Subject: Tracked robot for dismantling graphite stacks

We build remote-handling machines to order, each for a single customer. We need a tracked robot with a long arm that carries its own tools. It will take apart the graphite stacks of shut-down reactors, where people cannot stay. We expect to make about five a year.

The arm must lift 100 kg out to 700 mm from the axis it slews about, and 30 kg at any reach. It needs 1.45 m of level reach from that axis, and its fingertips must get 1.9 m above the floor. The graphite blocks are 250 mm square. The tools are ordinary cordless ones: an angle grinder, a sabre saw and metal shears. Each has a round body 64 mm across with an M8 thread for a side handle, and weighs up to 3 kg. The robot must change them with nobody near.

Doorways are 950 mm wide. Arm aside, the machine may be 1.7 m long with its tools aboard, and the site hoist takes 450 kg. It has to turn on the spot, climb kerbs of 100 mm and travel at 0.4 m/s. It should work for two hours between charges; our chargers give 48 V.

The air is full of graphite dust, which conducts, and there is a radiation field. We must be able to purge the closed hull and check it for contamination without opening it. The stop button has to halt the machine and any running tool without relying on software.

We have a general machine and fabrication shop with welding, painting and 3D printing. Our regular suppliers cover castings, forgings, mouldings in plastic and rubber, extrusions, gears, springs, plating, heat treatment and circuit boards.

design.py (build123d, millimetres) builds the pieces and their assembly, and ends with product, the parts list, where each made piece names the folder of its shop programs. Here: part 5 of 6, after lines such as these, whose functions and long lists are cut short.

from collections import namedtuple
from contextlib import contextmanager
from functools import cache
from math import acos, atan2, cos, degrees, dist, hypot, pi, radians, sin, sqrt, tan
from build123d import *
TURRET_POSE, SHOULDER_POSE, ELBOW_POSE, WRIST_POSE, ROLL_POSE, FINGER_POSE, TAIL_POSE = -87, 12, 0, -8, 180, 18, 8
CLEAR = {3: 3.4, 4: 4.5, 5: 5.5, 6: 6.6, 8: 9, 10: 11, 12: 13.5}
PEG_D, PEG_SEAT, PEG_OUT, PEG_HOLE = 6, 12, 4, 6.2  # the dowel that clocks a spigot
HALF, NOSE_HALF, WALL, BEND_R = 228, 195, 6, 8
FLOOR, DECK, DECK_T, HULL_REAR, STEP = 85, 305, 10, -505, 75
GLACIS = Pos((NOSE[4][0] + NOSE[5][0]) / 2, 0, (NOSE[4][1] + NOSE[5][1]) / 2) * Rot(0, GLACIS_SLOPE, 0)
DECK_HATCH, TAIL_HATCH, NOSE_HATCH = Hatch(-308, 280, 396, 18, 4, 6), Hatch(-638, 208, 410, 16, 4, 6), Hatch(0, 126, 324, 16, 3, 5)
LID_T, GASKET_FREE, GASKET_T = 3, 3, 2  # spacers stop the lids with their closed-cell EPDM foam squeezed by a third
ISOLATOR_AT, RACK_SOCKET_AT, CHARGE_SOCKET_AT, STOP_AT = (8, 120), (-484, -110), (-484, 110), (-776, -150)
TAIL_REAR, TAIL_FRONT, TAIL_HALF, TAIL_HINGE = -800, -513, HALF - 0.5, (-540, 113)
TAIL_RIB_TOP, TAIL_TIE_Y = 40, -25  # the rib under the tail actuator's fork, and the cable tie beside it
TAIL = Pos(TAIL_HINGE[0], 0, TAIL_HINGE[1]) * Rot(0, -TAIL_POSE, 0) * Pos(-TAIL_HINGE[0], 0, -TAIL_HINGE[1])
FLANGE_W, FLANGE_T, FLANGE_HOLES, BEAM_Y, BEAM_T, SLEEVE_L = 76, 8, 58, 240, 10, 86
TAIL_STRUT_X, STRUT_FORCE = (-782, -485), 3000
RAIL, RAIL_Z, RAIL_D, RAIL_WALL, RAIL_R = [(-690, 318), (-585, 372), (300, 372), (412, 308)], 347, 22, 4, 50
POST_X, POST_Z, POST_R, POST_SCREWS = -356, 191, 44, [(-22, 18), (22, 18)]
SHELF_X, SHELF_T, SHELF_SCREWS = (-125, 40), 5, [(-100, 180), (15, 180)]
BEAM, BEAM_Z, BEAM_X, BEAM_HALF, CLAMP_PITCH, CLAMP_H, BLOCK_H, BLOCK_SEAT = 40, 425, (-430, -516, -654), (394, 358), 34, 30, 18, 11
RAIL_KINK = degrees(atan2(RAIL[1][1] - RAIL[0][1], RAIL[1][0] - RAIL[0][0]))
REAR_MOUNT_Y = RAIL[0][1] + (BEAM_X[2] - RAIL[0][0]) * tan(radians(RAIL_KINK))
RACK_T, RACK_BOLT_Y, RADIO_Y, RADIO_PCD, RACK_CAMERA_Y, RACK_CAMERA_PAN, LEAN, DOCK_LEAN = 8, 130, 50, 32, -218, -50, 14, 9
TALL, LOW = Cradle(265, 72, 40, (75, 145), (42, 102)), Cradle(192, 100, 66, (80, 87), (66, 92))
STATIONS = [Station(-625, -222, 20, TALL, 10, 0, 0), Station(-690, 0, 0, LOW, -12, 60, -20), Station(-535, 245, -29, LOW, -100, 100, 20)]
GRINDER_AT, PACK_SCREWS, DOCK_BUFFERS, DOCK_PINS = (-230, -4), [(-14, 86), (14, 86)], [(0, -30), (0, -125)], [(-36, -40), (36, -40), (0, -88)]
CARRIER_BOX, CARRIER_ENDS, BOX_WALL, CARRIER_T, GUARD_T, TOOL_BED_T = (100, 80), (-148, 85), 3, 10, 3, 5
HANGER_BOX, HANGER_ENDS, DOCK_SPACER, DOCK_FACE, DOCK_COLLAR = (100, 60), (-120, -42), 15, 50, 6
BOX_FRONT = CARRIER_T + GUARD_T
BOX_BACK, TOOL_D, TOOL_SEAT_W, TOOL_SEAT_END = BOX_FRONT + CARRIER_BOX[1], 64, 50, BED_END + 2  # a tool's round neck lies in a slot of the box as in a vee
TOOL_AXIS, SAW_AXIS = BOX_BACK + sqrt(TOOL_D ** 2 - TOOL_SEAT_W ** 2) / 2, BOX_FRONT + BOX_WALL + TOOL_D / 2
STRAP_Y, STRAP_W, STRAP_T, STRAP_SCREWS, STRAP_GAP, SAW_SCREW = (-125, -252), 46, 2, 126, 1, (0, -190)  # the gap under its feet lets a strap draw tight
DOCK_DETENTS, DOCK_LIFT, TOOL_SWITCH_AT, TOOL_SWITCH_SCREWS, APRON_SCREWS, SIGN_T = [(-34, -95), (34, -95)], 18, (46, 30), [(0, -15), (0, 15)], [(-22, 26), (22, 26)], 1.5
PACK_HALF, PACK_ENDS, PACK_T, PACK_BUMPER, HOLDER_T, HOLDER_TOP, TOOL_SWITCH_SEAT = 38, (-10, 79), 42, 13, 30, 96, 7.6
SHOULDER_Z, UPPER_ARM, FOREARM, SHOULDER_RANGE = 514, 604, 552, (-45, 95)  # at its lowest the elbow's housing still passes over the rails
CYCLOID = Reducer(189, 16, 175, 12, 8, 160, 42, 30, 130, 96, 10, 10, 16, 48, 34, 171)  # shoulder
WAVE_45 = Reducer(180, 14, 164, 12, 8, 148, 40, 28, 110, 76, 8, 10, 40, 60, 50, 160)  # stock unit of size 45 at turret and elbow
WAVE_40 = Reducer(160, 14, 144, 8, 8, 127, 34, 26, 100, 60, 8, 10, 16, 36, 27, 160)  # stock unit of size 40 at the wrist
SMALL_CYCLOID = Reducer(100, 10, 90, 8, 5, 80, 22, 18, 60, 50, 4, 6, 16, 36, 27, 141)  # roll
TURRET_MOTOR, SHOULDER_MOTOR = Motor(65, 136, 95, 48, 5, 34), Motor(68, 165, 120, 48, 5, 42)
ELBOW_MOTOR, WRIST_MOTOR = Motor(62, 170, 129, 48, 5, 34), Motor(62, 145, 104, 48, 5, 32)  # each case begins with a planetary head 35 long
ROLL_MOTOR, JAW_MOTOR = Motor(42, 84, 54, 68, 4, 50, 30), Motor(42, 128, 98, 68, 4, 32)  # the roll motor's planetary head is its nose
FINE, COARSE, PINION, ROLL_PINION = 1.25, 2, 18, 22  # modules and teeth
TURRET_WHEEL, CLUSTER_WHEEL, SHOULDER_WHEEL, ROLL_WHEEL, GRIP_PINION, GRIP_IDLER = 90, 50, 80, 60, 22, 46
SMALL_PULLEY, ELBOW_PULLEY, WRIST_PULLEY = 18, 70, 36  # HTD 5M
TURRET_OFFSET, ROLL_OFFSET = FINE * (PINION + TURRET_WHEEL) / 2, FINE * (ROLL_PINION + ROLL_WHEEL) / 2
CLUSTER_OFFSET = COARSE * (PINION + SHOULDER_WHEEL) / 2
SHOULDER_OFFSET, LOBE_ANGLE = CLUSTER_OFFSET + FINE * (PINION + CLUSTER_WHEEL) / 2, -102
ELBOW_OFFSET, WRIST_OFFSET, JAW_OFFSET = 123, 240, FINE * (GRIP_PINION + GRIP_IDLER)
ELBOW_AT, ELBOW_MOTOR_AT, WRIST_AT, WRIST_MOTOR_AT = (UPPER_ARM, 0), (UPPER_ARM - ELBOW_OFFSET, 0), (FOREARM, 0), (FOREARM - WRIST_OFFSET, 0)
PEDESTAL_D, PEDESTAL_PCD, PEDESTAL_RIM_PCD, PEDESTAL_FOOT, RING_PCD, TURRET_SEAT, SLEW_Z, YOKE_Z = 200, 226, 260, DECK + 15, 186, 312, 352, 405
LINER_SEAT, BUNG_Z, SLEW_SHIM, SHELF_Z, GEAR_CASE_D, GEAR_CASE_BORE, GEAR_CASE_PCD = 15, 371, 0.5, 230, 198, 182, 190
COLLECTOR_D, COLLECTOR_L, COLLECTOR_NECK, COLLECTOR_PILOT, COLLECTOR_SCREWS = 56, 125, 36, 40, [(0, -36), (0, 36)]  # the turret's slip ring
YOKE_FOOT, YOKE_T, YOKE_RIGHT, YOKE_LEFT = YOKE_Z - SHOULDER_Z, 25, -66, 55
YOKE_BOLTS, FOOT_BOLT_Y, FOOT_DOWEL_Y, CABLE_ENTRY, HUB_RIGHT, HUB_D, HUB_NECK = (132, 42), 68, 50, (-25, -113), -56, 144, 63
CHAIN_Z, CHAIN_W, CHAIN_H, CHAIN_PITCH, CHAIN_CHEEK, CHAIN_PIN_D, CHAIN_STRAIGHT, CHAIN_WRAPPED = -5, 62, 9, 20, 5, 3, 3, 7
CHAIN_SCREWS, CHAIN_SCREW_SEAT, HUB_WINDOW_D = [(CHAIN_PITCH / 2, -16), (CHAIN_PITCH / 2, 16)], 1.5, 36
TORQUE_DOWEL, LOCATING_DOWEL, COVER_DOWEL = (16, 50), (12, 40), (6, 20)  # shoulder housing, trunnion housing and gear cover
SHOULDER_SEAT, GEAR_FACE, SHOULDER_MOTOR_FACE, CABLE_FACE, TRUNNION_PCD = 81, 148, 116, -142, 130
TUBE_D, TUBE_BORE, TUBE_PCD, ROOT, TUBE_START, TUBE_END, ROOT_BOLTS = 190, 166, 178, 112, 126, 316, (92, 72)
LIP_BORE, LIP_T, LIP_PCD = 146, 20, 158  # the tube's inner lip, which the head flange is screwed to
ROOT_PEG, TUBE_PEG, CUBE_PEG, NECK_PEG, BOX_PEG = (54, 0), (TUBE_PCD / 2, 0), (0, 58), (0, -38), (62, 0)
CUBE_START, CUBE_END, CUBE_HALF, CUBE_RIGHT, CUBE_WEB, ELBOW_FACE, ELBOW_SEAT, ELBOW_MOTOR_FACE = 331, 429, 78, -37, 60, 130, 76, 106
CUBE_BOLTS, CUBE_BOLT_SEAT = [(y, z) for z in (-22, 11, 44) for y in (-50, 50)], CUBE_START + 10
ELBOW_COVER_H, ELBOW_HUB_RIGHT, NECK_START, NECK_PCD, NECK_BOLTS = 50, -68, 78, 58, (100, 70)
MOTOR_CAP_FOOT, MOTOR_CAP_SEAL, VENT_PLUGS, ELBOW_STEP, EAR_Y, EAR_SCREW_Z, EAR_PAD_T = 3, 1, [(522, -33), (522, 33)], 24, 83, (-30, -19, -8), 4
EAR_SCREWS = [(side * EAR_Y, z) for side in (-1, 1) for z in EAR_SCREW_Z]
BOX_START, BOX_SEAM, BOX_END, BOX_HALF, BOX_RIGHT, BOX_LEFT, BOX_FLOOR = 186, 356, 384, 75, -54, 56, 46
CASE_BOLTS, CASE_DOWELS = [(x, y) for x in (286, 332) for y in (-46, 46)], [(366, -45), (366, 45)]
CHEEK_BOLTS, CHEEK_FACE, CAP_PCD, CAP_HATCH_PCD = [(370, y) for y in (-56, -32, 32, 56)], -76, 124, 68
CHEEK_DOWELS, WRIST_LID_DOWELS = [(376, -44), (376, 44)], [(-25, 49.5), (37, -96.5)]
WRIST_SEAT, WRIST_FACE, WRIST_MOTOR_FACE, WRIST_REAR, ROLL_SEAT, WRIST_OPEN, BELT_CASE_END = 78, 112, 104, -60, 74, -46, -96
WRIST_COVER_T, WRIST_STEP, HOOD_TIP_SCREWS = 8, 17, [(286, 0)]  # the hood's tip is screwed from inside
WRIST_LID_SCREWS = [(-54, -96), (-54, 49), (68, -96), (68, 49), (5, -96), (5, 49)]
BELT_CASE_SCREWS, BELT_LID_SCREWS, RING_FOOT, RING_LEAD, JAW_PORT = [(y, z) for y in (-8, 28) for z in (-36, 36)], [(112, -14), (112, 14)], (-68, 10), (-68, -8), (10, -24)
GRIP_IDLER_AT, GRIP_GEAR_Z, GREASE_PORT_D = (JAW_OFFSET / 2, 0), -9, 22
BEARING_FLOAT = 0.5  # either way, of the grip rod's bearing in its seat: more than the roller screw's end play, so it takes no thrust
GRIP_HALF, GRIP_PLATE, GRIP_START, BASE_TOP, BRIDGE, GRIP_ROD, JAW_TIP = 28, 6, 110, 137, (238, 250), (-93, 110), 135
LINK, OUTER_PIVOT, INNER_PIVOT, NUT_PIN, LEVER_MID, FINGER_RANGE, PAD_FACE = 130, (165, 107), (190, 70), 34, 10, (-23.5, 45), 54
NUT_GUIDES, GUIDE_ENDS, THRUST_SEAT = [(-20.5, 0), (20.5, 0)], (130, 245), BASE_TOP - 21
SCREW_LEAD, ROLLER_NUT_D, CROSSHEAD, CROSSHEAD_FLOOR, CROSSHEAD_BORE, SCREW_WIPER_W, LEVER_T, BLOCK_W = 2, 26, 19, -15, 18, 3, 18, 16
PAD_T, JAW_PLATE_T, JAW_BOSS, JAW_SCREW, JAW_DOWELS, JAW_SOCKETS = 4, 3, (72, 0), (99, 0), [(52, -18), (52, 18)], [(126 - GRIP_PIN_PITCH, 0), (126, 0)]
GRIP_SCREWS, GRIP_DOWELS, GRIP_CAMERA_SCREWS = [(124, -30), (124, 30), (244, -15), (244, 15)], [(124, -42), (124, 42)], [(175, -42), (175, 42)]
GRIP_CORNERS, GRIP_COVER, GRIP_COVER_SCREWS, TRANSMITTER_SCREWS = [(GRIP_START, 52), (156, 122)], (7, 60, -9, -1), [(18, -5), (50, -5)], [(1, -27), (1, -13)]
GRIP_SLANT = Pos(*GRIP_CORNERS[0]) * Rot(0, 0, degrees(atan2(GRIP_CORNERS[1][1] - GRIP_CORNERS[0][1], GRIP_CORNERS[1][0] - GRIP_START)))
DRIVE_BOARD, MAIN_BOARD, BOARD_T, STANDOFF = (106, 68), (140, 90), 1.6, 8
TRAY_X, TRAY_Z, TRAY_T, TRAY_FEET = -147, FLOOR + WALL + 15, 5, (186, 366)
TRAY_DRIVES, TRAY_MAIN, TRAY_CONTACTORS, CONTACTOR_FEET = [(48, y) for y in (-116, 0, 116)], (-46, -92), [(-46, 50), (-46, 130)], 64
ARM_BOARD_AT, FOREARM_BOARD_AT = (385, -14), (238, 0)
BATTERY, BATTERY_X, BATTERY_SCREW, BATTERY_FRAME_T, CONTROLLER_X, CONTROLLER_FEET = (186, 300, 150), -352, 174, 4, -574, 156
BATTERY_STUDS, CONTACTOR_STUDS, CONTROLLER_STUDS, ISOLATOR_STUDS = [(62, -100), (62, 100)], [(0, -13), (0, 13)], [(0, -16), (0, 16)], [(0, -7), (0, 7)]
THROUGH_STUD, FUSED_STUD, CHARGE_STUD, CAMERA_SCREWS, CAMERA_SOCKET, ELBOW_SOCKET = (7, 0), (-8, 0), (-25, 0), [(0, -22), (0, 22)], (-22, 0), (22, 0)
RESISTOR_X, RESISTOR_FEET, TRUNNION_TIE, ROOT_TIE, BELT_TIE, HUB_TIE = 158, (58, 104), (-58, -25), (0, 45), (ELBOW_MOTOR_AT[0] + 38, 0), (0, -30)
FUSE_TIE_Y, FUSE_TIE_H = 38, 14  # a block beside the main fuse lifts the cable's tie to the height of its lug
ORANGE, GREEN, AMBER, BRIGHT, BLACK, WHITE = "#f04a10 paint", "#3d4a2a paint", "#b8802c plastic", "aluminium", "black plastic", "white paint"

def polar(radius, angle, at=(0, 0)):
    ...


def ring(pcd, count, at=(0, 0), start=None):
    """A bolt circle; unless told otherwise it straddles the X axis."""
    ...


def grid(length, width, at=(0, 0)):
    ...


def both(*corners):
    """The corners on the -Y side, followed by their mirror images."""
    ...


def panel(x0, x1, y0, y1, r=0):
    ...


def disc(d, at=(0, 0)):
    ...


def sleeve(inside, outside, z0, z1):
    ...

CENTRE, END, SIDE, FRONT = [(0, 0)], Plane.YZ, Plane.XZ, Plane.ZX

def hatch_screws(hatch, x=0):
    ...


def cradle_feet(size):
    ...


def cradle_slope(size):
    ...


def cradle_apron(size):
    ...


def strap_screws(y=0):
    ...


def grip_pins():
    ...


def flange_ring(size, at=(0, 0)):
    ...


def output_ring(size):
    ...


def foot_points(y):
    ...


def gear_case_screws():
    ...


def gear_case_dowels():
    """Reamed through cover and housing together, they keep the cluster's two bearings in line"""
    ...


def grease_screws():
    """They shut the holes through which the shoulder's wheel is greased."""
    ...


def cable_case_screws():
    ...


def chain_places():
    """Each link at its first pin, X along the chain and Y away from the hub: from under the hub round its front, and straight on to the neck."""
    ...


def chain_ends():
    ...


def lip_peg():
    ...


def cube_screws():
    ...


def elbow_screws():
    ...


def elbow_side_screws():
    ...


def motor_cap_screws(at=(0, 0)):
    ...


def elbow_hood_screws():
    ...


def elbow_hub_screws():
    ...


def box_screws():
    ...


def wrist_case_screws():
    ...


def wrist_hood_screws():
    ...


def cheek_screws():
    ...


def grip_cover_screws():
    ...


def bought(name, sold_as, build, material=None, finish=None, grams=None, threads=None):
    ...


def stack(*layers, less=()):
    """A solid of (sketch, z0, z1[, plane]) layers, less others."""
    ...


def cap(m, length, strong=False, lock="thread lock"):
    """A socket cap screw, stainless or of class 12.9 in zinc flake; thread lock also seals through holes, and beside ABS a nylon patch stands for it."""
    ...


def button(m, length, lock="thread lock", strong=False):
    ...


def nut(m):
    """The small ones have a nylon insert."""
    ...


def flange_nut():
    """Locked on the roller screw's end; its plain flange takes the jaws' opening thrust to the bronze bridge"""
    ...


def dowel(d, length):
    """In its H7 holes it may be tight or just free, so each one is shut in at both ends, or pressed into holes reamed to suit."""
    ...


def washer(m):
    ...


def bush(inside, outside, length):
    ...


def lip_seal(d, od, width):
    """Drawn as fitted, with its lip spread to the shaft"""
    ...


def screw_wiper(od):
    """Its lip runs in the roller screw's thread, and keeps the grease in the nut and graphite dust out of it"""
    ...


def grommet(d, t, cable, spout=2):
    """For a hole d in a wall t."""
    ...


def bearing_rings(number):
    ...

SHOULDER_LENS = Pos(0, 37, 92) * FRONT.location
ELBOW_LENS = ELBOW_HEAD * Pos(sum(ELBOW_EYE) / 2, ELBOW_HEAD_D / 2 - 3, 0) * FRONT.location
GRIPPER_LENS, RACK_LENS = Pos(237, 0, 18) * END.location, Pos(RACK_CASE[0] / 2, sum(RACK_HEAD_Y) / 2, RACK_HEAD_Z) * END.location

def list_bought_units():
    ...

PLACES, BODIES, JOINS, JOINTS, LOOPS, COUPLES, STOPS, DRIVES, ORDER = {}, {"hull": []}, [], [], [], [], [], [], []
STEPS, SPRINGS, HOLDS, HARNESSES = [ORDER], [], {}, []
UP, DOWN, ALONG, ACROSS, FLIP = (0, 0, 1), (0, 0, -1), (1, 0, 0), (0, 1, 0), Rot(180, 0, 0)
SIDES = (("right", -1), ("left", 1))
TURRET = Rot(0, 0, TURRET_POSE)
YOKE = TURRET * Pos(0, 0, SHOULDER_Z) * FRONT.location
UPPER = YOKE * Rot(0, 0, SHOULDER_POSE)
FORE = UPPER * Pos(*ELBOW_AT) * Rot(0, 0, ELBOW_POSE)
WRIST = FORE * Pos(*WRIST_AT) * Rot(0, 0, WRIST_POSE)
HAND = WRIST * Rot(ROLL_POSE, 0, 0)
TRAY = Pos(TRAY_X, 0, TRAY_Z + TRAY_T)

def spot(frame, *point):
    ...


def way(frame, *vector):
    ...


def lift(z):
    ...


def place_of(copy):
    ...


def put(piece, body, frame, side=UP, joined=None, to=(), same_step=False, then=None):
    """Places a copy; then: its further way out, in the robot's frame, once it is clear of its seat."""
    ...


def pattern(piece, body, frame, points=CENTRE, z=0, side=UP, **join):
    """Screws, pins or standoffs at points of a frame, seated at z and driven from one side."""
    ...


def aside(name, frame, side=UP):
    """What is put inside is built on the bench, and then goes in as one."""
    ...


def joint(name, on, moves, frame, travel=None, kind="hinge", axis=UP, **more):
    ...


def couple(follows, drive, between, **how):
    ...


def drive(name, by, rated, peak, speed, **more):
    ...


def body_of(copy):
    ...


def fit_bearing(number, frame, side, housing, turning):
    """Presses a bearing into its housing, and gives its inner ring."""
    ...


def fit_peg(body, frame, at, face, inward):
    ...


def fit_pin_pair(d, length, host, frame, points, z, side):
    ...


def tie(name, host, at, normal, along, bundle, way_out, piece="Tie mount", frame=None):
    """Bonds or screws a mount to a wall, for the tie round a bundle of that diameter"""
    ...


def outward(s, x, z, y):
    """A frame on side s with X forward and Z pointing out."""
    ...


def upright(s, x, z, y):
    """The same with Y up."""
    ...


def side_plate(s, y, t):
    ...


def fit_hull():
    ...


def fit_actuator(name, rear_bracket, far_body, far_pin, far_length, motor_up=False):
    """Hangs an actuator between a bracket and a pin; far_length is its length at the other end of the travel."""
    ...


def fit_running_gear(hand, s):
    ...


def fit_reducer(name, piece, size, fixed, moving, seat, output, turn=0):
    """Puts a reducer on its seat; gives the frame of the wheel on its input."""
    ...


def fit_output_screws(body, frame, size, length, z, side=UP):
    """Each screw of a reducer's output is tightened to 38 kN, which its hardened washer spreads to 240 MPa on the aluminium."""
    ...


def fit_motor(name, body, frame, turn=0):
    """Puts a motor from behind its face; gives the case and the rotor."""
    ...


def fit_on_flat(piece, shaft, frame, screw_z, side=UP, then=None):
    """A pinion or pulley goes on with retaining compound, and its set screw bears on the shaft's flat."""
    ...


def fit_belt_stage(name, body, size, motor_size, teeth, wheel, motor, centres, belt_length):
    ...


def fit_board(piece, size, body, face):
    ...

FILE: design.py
def fit_turret():
    quarter = Rot(0, 0, 90)
    seat, shelf, output = quarter * lift(TURRET_SEAT), quarter * lift(SHELF_Z), TURRET * lift(TURRET_SEAT + WAVE_45.out)
    motor = shelf * Pos(TURRET_OFFSET, 0)
    with aside("turret drive", Location(), [(0, 0, 260)]):
        wheel = fit_reducer("turret", "Turret reducer", WAVE_45, "hull", "turret", seat, TURRET * lift(TURRET_SEAT))
        put("Pedestal", "hull", Location())
        put("Turret gear case", "hull", quarter, DOWN)
        pattern(cap(8, 55, True), "hull", seat, flange_ring(WAVE_45), -26, DOWN)
        gear = put("Turret gear", "turret input", wheel)
        pattern(cap(4, 16), "turret input", wheel, ring(WAVE_45.in_pcd, 4), 11)
        with aside("turret motor", motor, DOWN):
            put("Turret motor plate", "hull", shelf)
            by = fit_motor("turret", "hull", motor, 180 / PINION)
            pattern(cap(5, 16), "hull", motor, ring(TURRET_MOTOR.pcd, 4), 8)
            pinion = fit_on_flat("Motor pinion", by[1], motor * lift(12) * Rot(0, 0, 180 / PINION), 5)
            put("Collector stator", "hull", shelf, DOWN)
            put("Collector rotor", "turret", TURRET * lift(SHELF_Z), same_step=True)
            pattern(cap(4, 12), "hull", shelf, COLLECTOR_SCREWS, -4, DOWN)
        pattern(cap(4, 16), "hull", shelf, ring(GEAR_CASE_PCD, 6), side=DOWN)
        put("Slew shim", "turret", output)
        put("Slew clamp", "turret", output * lift(SLEW_SHIM))
        put("Slew bearing outer", "hull", lift(SLEW_Z))
        put("Slew bearing inner", "turret", lift(SLEW_Z), same_step=True)
        retainer = put("Slew ring", "hull", lift(SLEW_Z + 20))
        pattern(cap(6, 16), "hull", lift(SLEW_Z + 26), ring(RING_PCD, 12))
        put(lip_seal(125, 150, 12), "hull", lift(SLEW_Z + 25), UP, "press", retainer)
        with aside("turret hub", TURRET):
            centre = put("Turret hub", "turret", TURRET)
            put("Collector tube", "turret", TURRET * lift(SLEW_Z + 0.2 + LINER_SEAT) * FLIP, DOWN, "press", centre)
        pattern(cap(10, 70, True), "turret", TURRET, output_ring(WAVE_45), YOKE_Z - 11)
    pattern(cap(10, 25), "hull", lift(PEDESTAL_FOOT), ring(PEDESTAL_PCD, 8))
    pattern(button(5, 16), "hull", lift(DECK + 8), ring(PEDESTAL_RIM_PCD, 8, start=0))
    tie("yoke", centre, (-62, 0, YOKE_Z), UP, ALONG, 10, [(0, 0, 50)])
    bung = put("Turret bung", "turret", lift(BUNG_Z), UP, "press", centre)  # closed round the slip ring's leads, before the yoke goes on
    HOLDS["bung"] = {"by": bung, "at": [0, 0, BUNG_Z + 6], "along": UP}
    put("Yoke base", "turret", TURRET * lift(YOKE_Z))
    pattern(cap(12, 25, True), "turret", TURRET, grid(*YOKE_BOLTS), YOKE_Z + 12)
    pattern(dowel(*TORQUE_DOWEL), "turret", YOKE, foot_points(FOOT_DOWEL_Y), YOKE_LEFT - TORQUE_DOWEL[1] / 2, joined="press", to="Yoke base-1")
    fit_pin_pair(*LOCATING_DOWEL, "Yoke base-1", YOKE, foot_points(FOOT_DOWEL_Y), YOKE_RIGHT + LOCATING_DOWEL[1] / 2, DOWN)
    joint("turret", "hull", "turret", lift(YOKE_Z), (-205 - TURRET_POSE, 205 - TURRET_POSE))
    joint("turret input", "hull", "turret input", seat)
    couple("turret rotor", "turret input", (pinion, gear), ratio=-TURRET_WHEEL / PINION)
    drive("turret", by, 300, 700, 15)


def fit_chain():
    """The chain lies over the bung of the wires' window, keeps it in, and shields it from the rubble that falls into the yoke."""
    put("Hub bung", "upper arm", UPPER * FRONT.location * Pos(CHAIN_Z, 0, HUB_D / 2 - 14), UP, "press", "Shoulder hub-1")
    first, *others = (UPPER * place for place in chain_places())
    with aside("shoulder chain", UPPER, DOWN):
        before = put("Lower chain end", "upper arm", first)
        for frame in others:
            link = put("Upper chain end" if frame is others[-1] else "Chain link", "upper arm", frame, ALONG)
            JOINS.append([put("Chain pin", "upper arm", frame, UP, "press", before), link, "linked"])
            before = link
    for end in chain_ends():
        pattern(button(4, 12), "upper arm", UPPER * end * SIDE.location, CHAIN_SCREWS, -CHAIN_SCREW_SEAT, DOWN)


def fit_shoulder():
    lobe, seat, half_tooth = YOKE * Rot(0, 0, LOBE_ANGLE), lift(SHOULDER_SEAT) * FLIP, Rot(0, 0, 180 / PINION)
    cluster, motor = lobe * Pos(CLUSTER_OFFSET, 0, SHOULDER_MOTOR_FACE + 4), lobe * Pos(SHOULDER_OFFSET, 0, SHOULDER_MOTOR_FACE)
    with aside("shoulder drive", YOKE, [(0, 0, 27), (250, 0, 0)]):
        housing = put("Shoulder housing", "turret", YOKE)
        wheel = fit_reducer("shoulder", "Shoulder reducer", CYCLOID, "turret", "upper arm", YOKE * seat, UPPER * seat, -LOBE_ANGLE)
        pattern(cap(8, 30, True), "turret", YOKE * seat, flange_ring(CYCLOID), CYCLOID.flange)
        gear = put("Shoulder gear", "shoulder input", wheel)
        pattern(cap(4, 20), "shoulder input", wheel, ring(CYCLOID.in_pcd, 4), 14)
        with aside("shoulder motor", motor, DOWN):
            by = fit_motor("shoulder", "turret", motor, 180 / PINION)
            pinion = fit_on_flat("Motor pinion", by[1], motor * lift(20) * half_tooth, 5)
        pattern(cap(5, 20), "turret", motor, ring(SHOULDER_MOTOR.pcd, 4), 12)
        with aside("shoulder cluster", cluster):  # its bearings are pressed on at the bench, and slide into housing and cover
            small = put("Cluster pinion", "shoulder cluster", cluster * half_tooth)
            large = put("Cluster gear", "shoulder cluster", cluster * lift(28), UP, "press", small)
            inner, outer = bearing_rings("6000")
            for z, side in ((0, DOWN), (40, UP)):
                put(inner, "shoulder cluster", cluster * lift(z), side, "press", small)
                put(outer, "turret", cluster * lift(z), same_step=True)
        pattern(dowel(*COVER_DOWEL), "turret", YOKE, gear_case_dowels(), GEAR_FACE - PEG_SEAT, joined="press", to=housing)
        put("Shoulder cover", "turret", YOKE * lift(GEAR_FACE))
        pattern(button(5, 16), "turret", YOKE, gear_case_screws(), GEAR_FACE + 8)
        pattern(button(4, 10), "turret", YOKE, grease_screws(), GEAR_FACE + 15)
        put("Shoulder hub", "upper arm", UPPER, DOWN)
        fit_output_screws("upper arm", UPPER * seat, CYCLOID, 35, CYCLOID.out + 15)
        fit_chain()
        trunnion = put("Shoulder trunnion", "upper arm", UPPER * lift(HUB_RIGHT) * FLIP)
        pattern(button(6, 12), "upper arm", place_of(trunnion), ring(TRUNNION_PCD, 6, start=0), 4)
    pattern(cap(12, 45), "turret", YOKE, foot_points(FOOT_BOLT_Y), YOKE_LEFT + 30)
    with aside("trunnion housing", YOKE, DOWN):
        case = put("Trunnion housing", "turret", YOKE)
        put(grommet(22, 10, 9), "turret", YOKE * SIDE.location * Pos(*CABLE_ENTRY, 72), UP, "snap", case)
        tie("trunnion", case, (*TRUNNION_TIE, YOKE_RIGHT - 18), DOWN, ACROSS, 9, [(0, 0, -90)], "Tie anchor")
        JOINS.append([fit_bearing("6912", YOKE * lift(YOKE_RIGHT - 13), UP, case, "upper arm"), trunnion, "press"])
    pattern(cap(12, 45), "turret", YOKE, foot_points(FOOT_BOLT_Y), YOKE_RIGHT - 30, DOWN)
    joint("shoulder", "turret", "upper arm", YOKE, [end - SHOULDER_POSE for end in SHOULDER_RANGE])
    joint("shoulder input", "turret", "shoulder input", wheel)
    joint("shoulder cluster", "turret", "shoulder cluster", cluster)
    couple("shoulder cluster", "shoulder input", (small, gear), ratio=-SHOULDER_WHEEL / PINION)
    couple("shoulder rotor", "shoulder cluster", (pinion, large), ratio=-CLUSTER_WHEEL / PINION)
    drive("shoulder", by, 1000, 2500, 8)


def fit_upper_arm():
    arm, along, seat, motor = "upper arm", UPPER * END.location, lift(ELBOW_SEAT) * FLIP, UPPER * Pos(*ELBOW_MOTOR_AT, ELBOW_MOTOR_FACE)
    fit_peg(arm, along, ROOT_PEG, ROOT, -1)
    with aside("arm tube", along):
        put("Arm tube", arm, along)
        fit_peg(arm, along, TUBE_PEG, TUBE_START, 1)
        put("Root flange", arm, along, DOWN)
        pattern(cap(6, 20), arm, along, ring(TUBE_PCD, 12), ROOT + 6, DOWN)
    pattern(cap(12, 40, True), arm, along, grid(*ROOT_BOLTS), TUBE_START + 4)
    tie("root", "Root flange-1", (*ROOT_TIE, TUBE_START + 4), UP, ACROSS, 7, [(0, 0, 320)], "Tie anchor")
    fit_peg(arm, along, lip_peg(), TUBE_END, -1)
    put("Head flange", arm, along)
    pattern(cap(6, 20), arm, along, ring(LIP_PCD, 12, start=0), CUBE_START - 6.5)
    fit_peg(arm, along, CUBE_PEG, CUBE_START, -1)
    with aside("elbow drive", along):
        housing = put("Elbow housing", arm, UPPER)
        tie("cube", housing, (385, 70, 15), (0, -1, 0), UP, 11, [(0, 0, -90)])
        tie("web", housing, (388, 5, CUBE_WEB + 10), UP, ACROSS, 11, [(0, 0, 90)])
        wheel = fit_reducer("elbow", "Reducer 45", WAVE_45, arm, "forearm", UPPER * Pos(*ELBOW_AT) * seat, FORE * seat)
        side = place_of(put("Elbow side plate", arm, UPPER * lift(ELBOW_SEAT - WAVE_45.flange - LID_T), DOWN))
        pattern(cap(8, 35, True), arm, side, flange_ring(WAVE_45, ELBOW_AT), side=DOWN)
        pattern(button(4, 10), arm, side, elbow_side_screws(), side=DOWN)
        by = fit_belt_stage("elbow", arm, WAVE_45, ELBOW_MOTOR, ELBOW_PULLEY, wheel, motor, ELBOW_OFFSET, 480)
        tie("belt", housing, (*BELT_TIE, ELBOW_MOTOR_FACE + 8), UP, ALONG, 10, [(0, 0, 90)], "Tie post")
        foot = place_of(put("Motor cap gasket", arm, side * Pos(*ELBOW_MOTOR_AT) * FLIP, [(0, 0, 140)])) * lift(MOTOR_CAP_SEAL)
        put("Elbow motor cap", arm, foot)
        pattern(button(4, 16), arm, foot, motor_cap_screws(), MOTOR_CAP_FOOT)
        for _, s in SIDES:
            put("Elbow stop", arm, along * Pos(s * EAR_Y, 0, CUBE_END + EAR_PAD_T * (s < 0)) * Rot(0, 90 - 90 * s, 0), ALONG)
        pattern(button(4, 10), arm, along, EAR_SCREWS, CUBE_END + EAR_PAD_T)
    pattern(cap(8, 25, True), arm, along, CUBE_BOLTS, CUBE_BOLT_SEAT, then=(130, way(UPPER, 0, 0, -150)))
    pattern("Hole plug", arm, along, CUBE_BOLTS, CUBE_END, joined="press", to=housing, then=(20, way(UPPER, 0, 0, -150)))
    fit_board("Drive board", DRIVE_BOARD, arm, UPPER * Pos(*ARM_BOARD_AT, CUBE_WEB) * FLIP * Rot(0, 0, 90))
    joint("elbow", arm, "forearm", FORE, (-122 - ELBOW_POSE, 122 - ELBOW_POSE))
    drive("elbow", by, 520, 1140, 9)


def fit_forearm():
    arm, along, seat, motor = "forearm", FORE * END.location, lift(WRIST_SEAT) * FLIP, FORE * Pos(*WRIST_MOTOR_AT, WRIST_MOTOR_FACE)
    floor = ELBOW_SEAT - WAVE_45.out - LINER_SEAT
    with aside("elbow hub", FORE, DOWN):
        centre = put("Elbow hub", arm, FORE)
        put("Cable liner", arm, FORE * lift(floor), DOWN, "snap", centre)
    fit_output_screws(arm, FORE, WAVE_45, 35, floor, DOWN)
    tie("hub", centre, (-46.5, *HUB_TIE), ALONG, DOWN, 7, [(0, 0, -80)], "Tie post")
    fit_peg(arm, along, NECK_PEG, NECK_START, -1)
    with aside("forearm neck", along):
        neck = put("Forearm neck", arm, along)
        flange = put("Neck plate", arm, along * lift(BOX_START - 8), UP, "weld", neck)
        put("Neck rib", arm, FORE, (0, -1, 0), "weld", [neck, flange])
    pattern(cap(8, 25, True), arm, along, ring(NECK_PCD, 8), NECK_START + 10)
    with aside("forearm box", along):
        box = put("Forearm box", arm, FORE)
        fit_peg(arm, along, BOX_PEG, BOX_START, 1)
    tie("box", box, (250, 66, -20), (0, -1, 0), ALONG, 9, [(0, 0, -70)])
    tie("box side", box, (285, -66, -30), ACROSS, ALONG, 5, [(0, 0, -70)])
    for _, s in SIDES:
        pattern(cap(10, 25), arm, along, [p for p in grid(*NECK_BOLTS) if s * p[0] > 0], BOX_START - 8, DOWN, then=(30, way(FORE, 0, 80 * s, 0)))
    with aside("wrist drive", FORE):
        fit_pin_pair(10, 24, put("Wrist case", arm, FORE), FORE, CASE_DOWELS, BOX_LEFT + 12, DOWN)
        wheel = fit_reducer("wrist", "Wrist reducer", WAVE_40, arm, "wrist", FORE * Pos(*WRIST_AT) * seat, WRIST * seat)
        pattern(cap(8, 30, True), arm, FORE * Pos(*WRIST_AT) * seat, flange_ring(WAVE_40), WAVE_40.flange)
        fit_wrist()
        by = fit_belt_stage("wrist", arm, WAVE_40, WRIST_MOTOR, WRIST_PULLEY, wheel, motor, WRIST_OFFSET, 615)
        with aside("wrist cover", FORE):
            cover = place_of(put("Wrist cover", arm, FORE * lift(WRIST_FACE)))
            put("Wrist hood", arm, cover)
            pattern(button(4, 16), arm, cover, wrist_hood_screws(), WRIST_STEP)
            pattern(button(4, 10), arm, cover, HOOD_TIP_SCREWS, 5, DOWN)
        pattern(button(5, 16), arm, cover, wrist_case_screws(), WRIST_COVER_T)
    pattern(cap(10, 25), arm, FORE, CASE_BOLTS, BOX_FLOOR, DOWN)
    fit_board("Drive board", DRIVE_BOARD, arm, FORE * Pos(*FOREARM_BOARD_AT, BOX_FLOOR) * FLIP * Rot(0, 0, 90))
    joint("wrist", arm, "wrist", WRIST, (-95 - WRIST_POSE, 120 - WRIST_POSE))
    drive("wrist", by, 382, 840, 14)


def fit_can(piece, size, motor):
    frame = motor * lift(-3) * FLIP
    put(piece, "wrist", frame)
    pattern(cap(4, 16), "wrist", frame, both((0, size.pcd / 2)), 4)

def fit_wrist():
    along, hand = WRIST * END.location, HAND * END.location
    seat, rear = along * lift(ROLL_SEAT), along * lift(WRIST_REAR)
    body = put("Wrist body", "wrist", WRIST, DOWN)
    fit_output_screws("wrist", WRIST, WAVE_40, 25, WRIST_SEAT - WAVE_40.out - 7, DOWN)
    tie("wrist side", body, (-15, 44, -28), (0, -1, 0), ALONG, 5, [(0, 0, -60)])
    tie("wrist rear", body, (WRIST_REAR + 10, -22, -33), ALONG, ACROSS, 4, [(0, 0, -60)])
    put(bush(8, 10, 10), "wrist", seat * Pos(-ROLL_OFFSET, 0, -11), UP, "press", body)
    with aside("roll reducer", along):
        wheel = fit_reducer("roll", "Roll reducer", SMALL_CYCLOID, "wrist", "gripper", seat, hand * lift(ROLL_SEAT))
        gear = put("Roll gear", "roll input", wheel)
        pattern(cap(4, 12), "roll input", wheel, ring(SMALL_CYCLOID.in_pcd, 4), 7)
    pattern(cap(5, 20), "wrist", seat, flange_ring(SMALL_CYCLOID), SMALL_CYCLOID.flange)
    motor = rear * Pos(-ROLL_OFFSET, 0)
    with aside("roll motor", along, DOWN):
        by = fit_motor("roll", "wrist", motor, 180 / ROLL_PINION)
        pinion = fit_on_flat("Roll pinion", by[1], motor * Rot(0, 0, 180 / ROLL_PINION), ROLL_MOTOR.shaft - 8)
    fit_can("Roll motor can", ROLL_MOTOR, motor)
    joint("roll", "wrist", "gripper", seat)
    joint("roll input", "wrist", "roll input", seat)
    couple("roll rotor", "roll input", (pinion, gear), ratio=-ROLL_WHEEL / ROLL_PINION)
    drive("roll", by, 60, 150, 30)
    slip_ring = "through-bore slip ring, bore 66, 6 ways, 2 A"
    bought("Slip ring stator", slip_ring, lambda: stack((disc(100) + panel(-76, -45, -16, 16, 3) - disc(81), 92, 104), (panel(-76, -53, -16, 16, 3), ROLL_SEAT, 92),
           less=[(disc(CLEAR[4], RING_FOOT), ROLL_SEAT, 104)]), "aluminium", BRIGHT, 110)
    bought("Slip ring rotor", slip_ring, lambda: sleeve(66, 80.4, 93, 108), "aluminium", BRIGHT, 60)
    put("Slip ring stator", "wrist", along)
    rotor = put("Slip ring rotor", "gripper", hand, same_step=True)
    pattern(cap(4, 40), "wrist", along, [RING_FOOT], 104)
    with aside("gripper base", hand):
        base = put("Gripper base", "gripper", hand, UP, "glue", rotor)
        put("Thrust bearing seat washer", "gripper", hand * lift(THRUST_SEAT), DOWN, "press", base)
        put("Thrust bearing shaft washer", "grip screw", hand * lift(THRUST_SEAT), same_step=True)
        with aside("grip screw", along, DOWN):
            rod = put("Grip rod", "grip screw", along)
            fit_on_flat("Grip screw", rod, along, 103)
    pattern(cap(6, 55, True), "gripper", hand, output_ring(SMALL_CYCLOID), BASE_TOP)
    inner, outer = bearing_rings("6800")
    floating = put(inner, "grip screw", rear * lift(-5 - BEARING_FLOAT), DOWN, "glue", rod)
    put(outer, "wrist", place_of(floating), same_step=True)
    put("Belt case", "wrist", rear, DOWN)
    driven = fit_on_flat("Grip pinion", rod, rear * lift(GRIP_GEAR_Z - 22), 5, DOWN, (12, way(rear, 0, 0, -30), way(rear, 0, -120, 0)))
    motor = rear * Pos(JAW_OFFSET, 0) * FLIP
    with aside("grip motor", along):
        by = fit_motor("grip", "wrist", motor)
        driver = fit_on_flat("Grip pinion", by[1], rear * Pos(JAW_OFFSET, 0, GRIP_GEAR_Z - 22), 5, DOWN)
    fit_can("Grip motor can", JAW_MOTOR, motor)
    stub = rear * Pos(*GRIP_IDLER_AT, GRIP_GEAR_Z) * FLIP
    with aside("grip idler", stub):
        idler = put("Grip idler", "grip idler", stub * Rot(0, 0, 180 / GRIP_IDLER))
        fit_bearing("6003", stub, DOWN, idler, "wrist")
    pattern(washer(8), "wrist", stub, z=10)
    pattern(button(8, 20), "wrist", stub, z=12)
    end = along * lift(BELT_CASE_END - LID_T)
    put("Belt case lid", "wrist", end, DOWN)
    pattern(cap(4, 50), "wrist", end, BELT_CASE_SCREWS, side=DOWN)
    pattern(button(4, 10), "wrist", end, BELT_LID_SCREWS, side=DOWN)
    put("Grease plug", "wrist", end * Pos(JAW_OFFSET, 0) * FLIP, UP, "press", "Belt case lid-1")
    joint("grip screw", "wrist", "grip screw", rear * FLIP)
    joint("grip idler", "wrist", "grip idler", stub)
    couple("grip idler", "grip screw", (idler, driven), ratio=-GRIP_PINION / GRIP_IDLER)
    couple("grip rotor", "grip idler", (driver, idler), ratio=-GRIP_IDLER / GRIP_PINION)
    drive("jaws", by, 14400, 16000, 2.5, **{"with": "roll"})  # at the nut; each jaw presses with 2000 N


def nut_position(angle):
    return INNER_PIVOT[0] + (INNER_PIVOT[1] - NUT_PIN) * tan(radians(angle - LEVER_MID))


def fit_finger_pins(body, frame, points):
    pattern("Finger pin", body, frame, points, GRIP_HALF + GRIP_PLATE)
    pattern(button(5, 8), body, frame, points, -GRIP_HALF - GRIP_PLATE - 0.2, DOWN)


def fit_gripper():
    along, flat, here = HAND * END.location, HAND * SIDE.location, nut_position(FINGER_POSE)
    with aside("grip nut", along):
        crosshead = put("Grip nut", "grip nut", along * lift(here))
        slider = put("Roller nut", "grip nut", along * lift(here + CROSSHEAD_FLOOR), UP, "press", crosshead)  # with retaining compound, against the opening thrust
        for d, turn in ((ROLLER_NUT_D, Location()), (CROSSHEAD_BORE, FLIP)):
            put(screw_wiper(d), "grip nut", place_of(crosshead) * turn * lift(CROSSHEAD - SCREW_WIPER_W), UP, "press", crosshead)
    pattern("Guide rod", "gripper", along, NUT_GUIDES, GUIDE_ENDS[0])
    put("Screw bridge", "gripper", along)
    pattern(flange_nut(), "grip screw", along, z=BRIDGE[1] + 0.2)
    fingers = [(hand, HAND * Rot(90 - 90 * s, 0, 0) * SIDE.location) for hand, s in SIDES]
    for hand, frame in fingers:
        block = frame * Pos(here, NUT_PIN) * Rot(0, 0, FINGER_POSE - LEVER_MID)
        with aside(f"{hand} crank", frame, ACROSS):
            put("Crank link", f"{hand} crank", frame * Pos(*INNER_PIVOT) * Rot(0, 0, FINGER_POSE))
            put("Sliding block", f"{hand} block", block)
        put(dowel(10, 55), "grip nut", block * lift(-27.5))
    for z, face, side in ((GRIP_HALF, GRIP_HALF + GRIP_PLATE, UP), (-GRIP_HALF - GRIP_PLATE, -GRIP_HALF - GRIP_PLATE, DOWN)):
        pattern(dowel(8, 20), "gripper", flat, GRIP_DOWELS, face - 20 * side[2], side, joined="press", to="Gripper base-1")
        put("Gripper plate", "gripper", flat * lift(z), side)
        pattern(button(6, 16), "gripper", flat, GRIP_SCREWS, face, side)
    for _, frame in fingers:
        put("Gripper cover", "gripper", frame * GRIP_SLANT, ALONG)
    for side in (UP, DOWN):
        pattern(button(4, 16), "gripper", flat, grip_cover_screws(), side[2] * (GRIP_HALF + GRIP_PLATE), side)
    joint("jaws", "gripper", "grip nut", along * lift(here), [round(nut_position(a) - here, 1) for a in FINGER_RANGE], "slide")
    couple("grip screw", "jaws", ("Grip screw-1", slider), ratio=360 / SCREW_LEAD, unit=True)
    for hand, frame in fingers:
        tips = [polar(LINK, FINGER_POSE, p) for p in (OUTER_PIVOT, INNER_PIVOT)]
        put("Outer link", f"{hand} link", frame * Pos(*OUTER_PIVOT) * Rot(0, 0, FINGER_POSE), (0, 1, 0))
        fit_finger_pins("gripper", frame, [OUTER_PIVOT, INNER_PIVOT])
        jaw = put("Jaw", f"{hand} jaw", frame * Pos(*tips[0]), (1, 0, 0))
        fit_finger_pins(f"{hand} jaw", frame, tips)
        face = place_of(jaw) * SIDE.location * lift(PAD_FACE - PAD_T - JAW_PLATE_T)
        pattern(dowel(4, 10), f"{hand} jaw", face, JAW_DOWELS, -7)
        facing = put("Jaw plate", f"{hand} jaw", face, [(0, 0, 10), (150, 0, 0)])
        pattern(button(6, 25), f"{hand} jaw", face, [JAW_SCREW], JAW_PLATE_T)
        pattern(nut(6), f"{hand} jaw", face, [JAW_SCREW], -14, DOWN)
        boss = place_of(put("Jaw cap", f"{hand} jaw", place_of(jaw) * SIDE.location * Pos(*JAW_BOSS, 14) * FLIP))
        pattern(button(4, 10), f"{hand} jaw", boss, z=2)
        put("Jaw pad", f"{hand} jaw", face * lift(JAW_PLATE_T), [(0, 0, 10), (150, 0, 0)], "glue", facing)
        joint(f"{hand} crank", "gripper", f"{hand} crank", frame * Pos(*INNER_PIVOT))
        joint(f"{hand} link", "gripper", f"{hand} link", frame * Pos(*OUTER_PIVOT))
        joint(f"{hand} jaw", f"{hand} crank", f"{hand} jaw", frame * Pos(*tips[1]))
        LOOPS.append({"between": [f"{hand} link", f"{hand} jaw"], "at": spot(frame, *tips[0]), "axis": way(frame, *UP)})
        joint(f"{hand} block", f"{hand} crank", f"{hand} block", frame * Pos(here, NUT_PIN), kind="slide", axis=polar(1, FINGER_POSE - 90 - LEVER_MID))
        LOOPS.append({"between": [f"{hand} block", "grip nut"], "at": spot(frame, here, NUT_PIN), "axis": way(frame, *UP)})
    transmitter = place_of(put("Enable transmitter", body_of(jaw), place_of(jaw) * lift(-GRIP_HALF - GRIP_PLATE), DOWN))
    pattern(cap(3, 10), body_of(jaw), transmitter, TRANSMITTER_SCREWS, -4.5, DOWN)
    tie("palm", "Gripper plate-2", (*GRIP_CAMERA_SCREWS[1], 0), DOWN, ALONG, 3, [(0, 0, -60)], "Tie anchor")
    pattern(dowel(5, 16), "wrist", WRIST, WRIST_LID_DOWELS, WRIST_OPEN + 10, DOWN, joined="press", to="Wrist body-1")
    put("Wrist lid", "wrist", WRIST, DOWN)
    pattern(button(5, 12), "wrist", WRIST, WRIST_LID_SCREWS, WRIST_OPEN - 3, DOWN)
    with aside("wrist cheek", FORE, DOWN):
        cheek = put("Wrist cheek", "forearm", FORE)
        tie("cheek", cheek, (440, 0, BOX_RIGHT - 3), DOWN, ALONG, 5, [(0, 0, -50)])
        JOINS.append([fit_bearing("6810", WRIST * lift(BOX_RIGHT - 7), UP, cheek, "wrist"), "Wrist lid-1", "press"])  # a k6 journal, drawn at its nominal size
    pattern(cap(8, 25), "forearm", FORE, CHEEK_BOLTS, BOX_RIGHT - 12, DOWN)
    pattern(dowel(6, 30), "forearm", FORE, CHEEK_DOWELS, BOX_RIGHT + 10, DOWN, joined="press", to=cheek)  # reamed once the wrist turns freely
    camera = fit_camera("Gripper camera", "gripper", flat * lift(GRIP_HALF + GRIP_PLATE), GRIPPER_LENS)
    pattern(button(4, 10), "gripper", camera, GRIP_CAMERA_SCREWS, 4)


def fit_camera(piece, body, frame, lens, parts=(), window="Camera window"):
    """The last of a camera's parts carries its window."""
    units = [put(f"{piece} {part}".strip(), body, frame, same_step=bool(part)) for part in ("", *parts)]
    put(window, body, frame * lens, UP, "glue", units[-1])
    return frame


def fit_electrics():
    floor, by_hatch = lift(FLOOR + WALL), (90, (DECK_HATCH.x - TRAY_X, 0, 0), (0, 0, 200))
    for name, x, s, z, bundle in (("main rear", -130, 1, 200, 13), ("main front", 0, 1, 200, 13), ("rack front", -255, -1, 200, 5), ("rack rear", -420, -1, 220, 5),
                                  ("right low", -70, -1, 165, 4), ("left low", -70, 1, 165, 4), ("right high", 20, -1, 256, 4), ("left high", 20, 1, 256, 4)):
        tie(name, "Hull tub-1", (x, s * (HALF - WALL), z), (0, -s, 0), ALONG, bundle, [(DECK_HATCH.x - x, -60 * s, 0), (0, 0, 200)])
    tie("floor", "Hull tub-1", (10, -80, FLOOR + WALL), UP, ALONG, 5, [(0, 0, 300)])
    tie("nose", "Nose floor-1", (105, -110, FLOOR + WALL), UP, ALONG, 5, [(0, 0, 90), (125, 0, 0), (0, 0, 200)])
    tie("tail post", "Tail skin-1", (TAIL_FRONT - WALL, 0, 190), (-1, 0, 0), UP, 13, [(-60, 0, 0), (0, 0, 200)])
    tie("tail wall", "Tail skin-1", (TAIL_REAR + WALL, TAIL_TIE_Y, 215), ALONG, UP, 4, [(55, 0, 0), (0, 0, 200)])
    put("Battery frame", "hull", floor * Pos(BATTERY_X, 0), then=(20, (DECK_HATCH.x - BATTERY_X, 0, 0), (0, 0, 260)))
    put("Brake resistor", "hull", floor * Pos(RESISTOR_X, 0), then=(80, (235 - RESISTOR_X, 0, 0), (0, 0, 200)))
    pattern(button(5, 10), "hull", floor, grid(*RESISTOR_FEET, (RESISTOR_X, 0)), 4, then=(90, (235 - RESISTOR_X, 0, 0), (0, 0, 200)))
    feet = grid(*TRAY_FEET, (TRAY_X, 0))
    for k, at in enumerate(feet[2:], 1):
        with aside(f"tray post {k}", floor, [(0, 0, 90), *by_hatch[1:]]):
            put("Tray buffer", "hull", floor * Pos(*at))
            put("Tray stud", "hull", Pos(*at, TRAY_Z))
    pattern("Tray buffer", "hull", floor, feet[:2], then=by_hatch)
    with aside("electronics tray", TRAY, [(DECK_HATCH.x - TRAY_X, 0, 0), (0, 0, 260)]):
        put("Electronics tray", "hull", TRAY * lift(-TRAY_T))
        fit_board("Controller board", MAIN_BOARD, "hull", TRAY * Pos(*TRAY_MAIN) * Rot(0, 0, 90))
        for at in TRAY_DRIVES:
            fit_board("Drive board", DRIVE_BOARD, "hull", TRAY * Pos(*at) * Rot(0, 0, 90))
        for at, turn, fuse in zip(TRAY_CONTACTORS, (180, 0), ("Drive fuse", "Branch fuse")):
            contactor = put("Contactor", "hull", TRAY * Pos(*at) * Rot(0, 0, turn))
            put(fuse, "hull", place_of(contactor) * Pos(*CONTACTOR_STUDS[1], 58))
            pattern(button(5, 12), "hull", TRAY * Pos(*at), [(-CONTACTOR_FEET / 2, 0), (CONTACTOR_FEET / 2, 0)], 6)
    pattern(button(6, 12), "hull", TRAY, grid(*TRAY_FEET)[:2])
    put("Battery", "hull", floor * Pos(BATTERY_X, 0))
    put("Battery strap", "hull", floor * Pos(BATTERY_X, 0))
    pattern(button(6, 12, "nylon patch"), "hull", floor, both((BATTERY_X, BATTERY_SCREW)), BATTERY_FRAME_T + 2)
    for name, y, bundle in (("strap", 0, 13), ("charger", 45, 6)):
        tie(name, "Battery strap-1", (0, y, BATTERY[2] + 2), UP, ALONG, bundle, [(0, 0, 150)])
    put("Main fuse", "hull", place_of("Battery-1") * Pos(*BATTERY_STUDS[1], BATTERY[2]))
    block = put("Fuse tie block", "hull", place_of("Main fuse-1") * Pos(0, FUSE_TIE_Y), UP, "glue", "Battery-1")
    tie("fuse side", block, (0, 0, FUSE_TIE_H), UP, ACROSS, 7, [(0, 0, 150)])  # these two keep the cables' pull off the fuse
    tie("fuse branch", "Battery strap-1", (-12, BATTERY_STUDS[1][1], BATTERY[2] + 2), UP, ALONG, 3, [(0, 0, 150)])
    put("Track controller", "tail", TAIL * floor * Pos(CONTROLLER_X, 0))
    pattern(button(6, 12), "tail", TAIL * floor, both((CONTROLLER_X, CONTROLLER_FEET / 2)), 6)


def fit_lid(name, hatch, body, frame):
    put(f"{name} gasket", body, frame)
    pattern("Gasket spacer", body, frame, hatch_screws(hatch))
    if hatch is NOSE_HATCH:
        with aside("nose lid", frame):
            put("Nose lid", body, frame * lift(GASKET_T))
            pattern("Isolator", body, frame, [ISOLATOR_AT], GASKET_T + LID_T)
            pattern("Panel nut", body, frame, [ISOLATOR_AT], GASKET_T, DOWN)
    else:
        put(f"{name} lid", body, frame * lift(GASKET_T), [(0, 0, 8), (6, 0, 0), (0, 0, 60), (0, 600, 0)])
    pattern(button(5, 12), body, frame, hatch_screws(hatch), GASKET_T + LID_T)


def fit_covers():
    """The arm's covers and cameras are bedded in a film of soft sealant, which is not drawn"""
    with aside("trunnion cover", YOKE, DOWN):
        cover = place_of(put("Trunnion cover", "turret", YOKE * lift(CABLE_FACE - LID_T)))
        fit_camera("Shoulder camera", "turret", cover * Rot(0, 180, 0), SHOULDER_LENS)
        pattern(button(4, 10), "turret", cover, CAMERA_SCREWS, LID_T)
    pattern(button(4, 10), "turret", cover, cable_case_screws(), side=DOWN)
    put("Elbow cover", "upper arm", UPPER * lift(ELBOW_FACE))
    pattern(button(5, 16), "upper arm", UPPER, elbow_screws(), ELBOW_FACE + 8)
    with aside("elbow hood", UPPER):
        hood = put("Elbow hood", "upper arm", UPPER * lift(ELBOW_FACE))
        camera = fit_camera("Elbow camera", "upper arm", UPPER * Pos(*ELBOW_AT, ELBOW_FACE + ELBOW_COVER_H), ELBOW_LENS, ("stalk", "head", "eye"))
        pattern(button(4, 10), "upper arm", camera, CAMERA_SCREWS, -3, DOWN)
    pattern(button(4, 8), "upper arm", UPPER, elbow_hood_screws(), ELBOW_FACE + ELBOW_STEP + LID_T)
    pattern("Vent plug", "upper arm", UPPER, VENT_PLUGS, ELBOW_FACE + ELBOW_COVER_H, joined="snap", to=hood)
    for piece, body, frame, face, side, points in (
            ("Board cover", "upper arm", UPPER, ELBOW_FACE, UP, cube_screws()), ("Board cover", "upper arm", UPPER, CUBE_RIGHT, DOWN, cube_screws()),
            ("Elbow hub cover", "forearm", FORE, ELBOW_HUB_RIGHT, DOWN, elbow_hub_screws()), ("Forearm cover", "forearm", FORE, BOX_RIGHT, DOWN, box_screws()),
            ("Cheek cover", "forearm", FORE, CHEEK_FACE, DOWN, cheek_screws())):
        put(piece, body, frame * lift(face - LID_T * (side == DOWN)), side)
        pattern(button(4, 10), body, frame, points, face + LID_T * side[2], side)
    hub_cap = place_of(put("Wrist cap", "forearm", FORE * Pos(*WRIST_AT, CHEEK_FACE - LID_T) * FLIP))
    pattern(button(4, 20), "forearm", hub_cap, ring(CAP_PCD, 6), 11)
    put("Wrist hatch", "forearm", hub_cap * lift(9))
    pattern(button(4, 8), "forearm", hub_cap, ring(CAP_HATCH_PCD, 6), 11)
    fit_lid("Nose", NOSE_HATCH, "hull", GLACIS)
    fit_lid("Tail", TAIL_HATCH, "tail", TAIL * Pos(TAIL_HATCH.x, 0, DECK))
    fit_lid("Deck", DECK_HATCH, "hull", Pos(DECK_HATCH.x, 0, DECK))
    fit_actuator("tail actuator", "Strut bracket-3", "hull", spot(place_of("Strut eye-1")), TAIL_STRUT_X[1] - TAIL_STRUT_X[0], motor_up=True)


def fit_rail(hand, s):
    foot, shelf = upright(s, POST_X, POST_Z, HALF), Pos(sum(SHELF_X) / 2, 0) * Rot(0, 0, 90 - 90 * s)
    mounts = [Pos(x, s * y, RAIL_Z) * Rot(0, 0, s * turn) for x, y, turn in zip(BEAM_X, (RAIL[1][1], RAIL[1][1], REAR_MOUNT_Y), (0, 0, RAIL_KINK))]
    pair = [(CLAMP_PITCH / 2, 0), (-CLAMP_PITCH / 2, 0)]
    with aside(f"{hand} rail", foot):
        rail = put("Rail", "hull", lift(RAIL_Z) * Rot(90 - 90 * s, 0, 0))
        for frame in mounts:
            for p in pair:  # slid on from the rail's rear end
                put("Pipe clamp", "hull", frame * Pos(*p), (-1, 0, 0) if frame is mounts[-1] else rail, "clamp", rail)
        post = put("Rail post", "hull", Pos(POST_X, 0) * Rot(0, 0, 90 - 90 * s) * END.location, (0, -1, 0), "weld", rail)
        put("Post foot", "hull", foot, DOWN, "weld", post)
        sheet = put("Rail shelf", "hull", shelf, DOWN, "weld", rail)
        put("Shelf lip", "hull", Pos(SHELF_X[0] + 8, 0, RAIL_Z - RAIL_D / 2) * Rot(0, 0, 90 - 90 * s) * END.location, (0, 1, 0), "weld", sheet)
        for end, before in (RAIL[:2], RAIL[:1:-1]):
            put("Rail plug", "hull", place_of(rail) * Plane(end, z_dir=Vector(*end) - Vector(*before)).location, UP, "press", rail)
    pattern(button(6, 14), "hull", foot, POST_SCREWS, FLANGE_T)
    pattern(cap(8, 16), "hull", lift(DECK + SHELF_T), [(x, s * y) for x, y in SHELF_SCREWS])
    for frame in mounts:
        put("Clamp block", "hull", frame * lift(CLAMP_H))
        pattern(cap(6, 20), "hull", frame, pair, CLAMP_H + BLOCK_SEAT)
        put("Rack buffer", "hull", frame * lift(CLAMP_H + BLOCK_H))


def fit_carrier(number, station, back, dock):
    seat, upward = back * lift(DOCK_FACE + DOCK_COLLAR), Rot(-90, 0, 0)
    carrier = seat * Pos(station.offset, station.height, station.hanger and CARRIER_T + station.hanger)
    front, rear, *tool = (("Grinder plate", "Tool plate", "Angle grinder", "Grinder disc", "Grinder nut"), ("Saw plate", "Tool plate", "Sabre saw", "Saw blade"),
                          ("Shears plate", "Painted tool plate", "Power shears"))[number - 1]
    is_saw = front == "Saw plate"
    with aside(f"tool {number}", back, [(0, DOCK_LIFT, 0), (0, 0, 120)]):
        face = put(front, "hull", carrier)
        guard = put("Guard plate", "hull", carrier * lift(CARRIER_T), UP, "weld", face)
        box = put("Grip box", "hull", carrier * lift((BOX_FRONT + BOX_BACK) / 2) * upward, (0, -1, 0), "weld", guard)
        put(rear, "hull", carrier * lift(BOX_BACK), UP, "weld", box)
        if station.hanger:
            on_edge = Rot(0, 0, 90 * (station.hanger == HANGER_BOX[0]))
            hanger = put("Hanger box", "hull", seat * lift(CARRIER_T + station.hanger / 2) * upward * on_edge, UP, "weld", face)
            put("Hanger plate", "hull", seat, DOWN, "weld", hanger)
        if is_saw:
            put("Saw splint", "hull", carrier * lift(CARRIER_T), (0, -1, 0), "weld", [face, box])
            pack = place_of(put("Pack holder", "hull", carrier * Rot(0, 180, 0)))
            put("Tool pack", "hull", pack, same_step=True)
            for _, s in SIDES:
                put("Pack bumper", "hull", pack * Pos(s * (PACK_HALF - PACK_BUMPER / 2), 0), same_step=True)
            pattern(cap(6, 16), "hull", pack, PACK_SCREWS, 8)
        pattern("Grip pin", "hull", place_of(box) * END.location, grip_pins(), joined="press", to=box)
        switch = place_of(put("Tool switch", "hull", carrier * Pos(*TOOL_SWITCH_AT, BOX_BACK + TOOL_BED_T)))
        pattern(cap(4, 12, lock="nylon patch"), "hull", switch, TOOL_SWITCH_SCREWS, TOOL_SWITCH_SEAT)
        pattern("Dock pin", "hull", seat, DOCK_PINS, side=DOWN, joined="rests", to=dock)
        for k, piece in enumerate(tool):
            put(piece, "hull", carrier * lift(SAW_AXIS if is_saw else TOOL_AXIS), [(0, -380, 0)] if is_saw else UP, same_step=k > 0)
        if is_saw:
            pattern(button(8, 16), "hull", carrier, [SAW_SCREW], CARRIER_T, DOWN)
            band = put("Tool strap", "hull", carrier * Pos(0, STRAP_Y[1], BOX_FRONT + BOX_WALL))
        else:
            band = put("Carrier strap", "hull", carrier * Pos(0, STRAP_Y[0], CARRIER_T))
            pattern(button(8, 12), "hull", carrier, [(0, STRAP_Y[0])], TOOL_AXIS + TOOL_D / 2 + STRAP_T)
        pattern(button(6, 12), "hull", place_of(band), strap_screws(), STRAP_GAP + STRAP_T)


def fit_station(number, station):
    size = station.cradle
    kind, base = "Tall" if size is TALL else "Low", Pos(station.x, station.y, BEAM_Z + BEAM + RACK_T) * Rot(0, 0, station.heading)
    frame = base * lift(5)
    back = frame * Plane((0, 0, size.height), x_dir=(0, -1, 0), z_dir=(-cos(radians(DOCK_LEAN)), 0, sin(radians(DOCK_LEAN)))).location
    with aside(f"cradle {number}", base):
        foot = put(f"{kind} cradle foot", "hull", base)
        sides = [put(f"{kind} cradle side", "hull", frame * side_plate(s, size.width / 2 - 3, 3), (0, 1, 0), "weld", foot) for _, s in SIDES]
        put(f"{kind} cradle back", "hull", back, UP, "weld", sides)
        put(f"{kind} cradle front", "hull", frame, (1, 0, 0), "weld", sides)
    pattern(button(6, 12), "hull", frame, cradle_feet(size))
    slope = frame * cradle_slope(size).location
    if size is LOW:
        put("Station plate", "hull", frame, ALONG)
        pattern(button(4, 6), "hull", frame * cradle_apron(size).location, APRON_SCREWS, SIGN_T)
    else:
        put("Tall station plate", "hull", slope)
    pattern(button(4, 6), "hull", slope, grid(*size.screws), SIGN_T)
    pattern("Rack buffer", "hull", back, DOCK_BUFFERS)
    pattern("Dock spacer", "hull", back, DOCK_BUFFERS, DOCK_FACE - 5 - DOCK_SPACER)
    dock = put("Dock plate", "hull", back * lift(DOCK_FACE - 5))
    pattern(button(8, 30), "hull", back, DOCK_BUFFERS, DOCK_FACE)
    fit_carrier(number, station, back, dock)
    for at in DOCK_DETENTS:  # set with the tool docked
        sideways = way(back, 3 * at[0], 0, 0)
        put("Ball plunger", "hull", back * Pos(*at, DOCK_FACE), then=(-12.6, sideways))
        put("Plunger ball", "hull", back * Pos(*at, DOCK_FACE), same_step=True)
        pattern(nut(10), "hull", back, [at], DOCK_FACE - 5, DOWN, then=(14, sideways))


def fit_magazine():
    top, face = lift(BEAM_Z + BEAM), Pos(BEAM_X[0] + BEAM / 2, 0, BEAM_Z + BEAM / 2)
    for piece, x, half, mount in zip(("Front beam", "Middle beam", "Rear beam"), BEAM_X, (BEAM_HALF[0], *BEAM_HALF), (RAIL[1][1], RAIL[1][1], REAR_MOUNT_Y)):
        profile = put(piece, "hull", Pos(x, 0, BEAM_Z + BEAM / 2) * SIDE.location, (0, 1, 0))
        pattern(cap(8, 50), "hull", top, both((x, mount)))
        for _, s in SIDES:
            put("Beam cap", "hull", outward(s, x, BEAM_Z + BEAM / 2, half), UP, "glue", profile)
        if x == BEAM_X[0]:
            tie("beam", profile, (x, -80, BEAM_Z), DOWN, ACROSS, 6, [(120, 0, 0)], frame=Location())
            for _, s in SIDES:
                for k, part in enumerate(("Radio", "Radio cap", "Radio aerial")):
                    put(part, "hull", face * Pos(0, s * RADIO_Y) * END.location, same_step=k > 0)
                pattern(cap(3, 10), "hull", face * Pos(0, s * RADIO_Y) * END.location, ring(RADIO_PCD, 4), 65)
            pattern(cap(8, 50), "hull", face * END.location, [(-RADIO_Y, 0), (RADIO_Y, 0)], -BEAM, DOWN)
            bracket = face * Pos(0, RACK_CAMERA_Y)
            put("Camera bracket", "hull", bracket, (1, 0, 0))
            pattern(cap(8, 55), "hull", bracket * END.location, z=4)
            pattern(nut(8), "hull", bracket * END.location, z=-BEAM, side=DOWN)
            camera = fit_camera("Rack camera", "hull", bracket * Pos(34, 0, 44) * Rot(0, 0, RACK_CAMERA_PAN), RACK_LENS, ("foot", "head"), "Rack camera window")
            pattern(button(8, 16), "hull", camera, z=-4, side=DOWN)
    bolts = [p for x in BEAM_X for p in both((x, RACK_BOLT_Y))]
    put("Rack plate", "hull", top, [(0, 0, 10), (-450, 0, 0)])
    pattern(cap(8, 60), "hull", top, bolts, RACK_T)
    pattern(nut(8), "hull", top, bolts, -BEAM, DOWN)
    for number, station in enumerate(STATIONS, 1):
        fit_station(number, station)


def fit_robot():
    list_bought_units()
    fit_hull()
    for hand, s in SIDES:
        fit_running_gear(hand, s)
    for step in (fit_electrics, fit_turret, fit_shoulder, fit_upper_arm, fit_forearm, fit_gripper, fit_covers):
        step()
    for hand, s in SIDES:
        fit_rail(hand, s)
    fit_magazine()
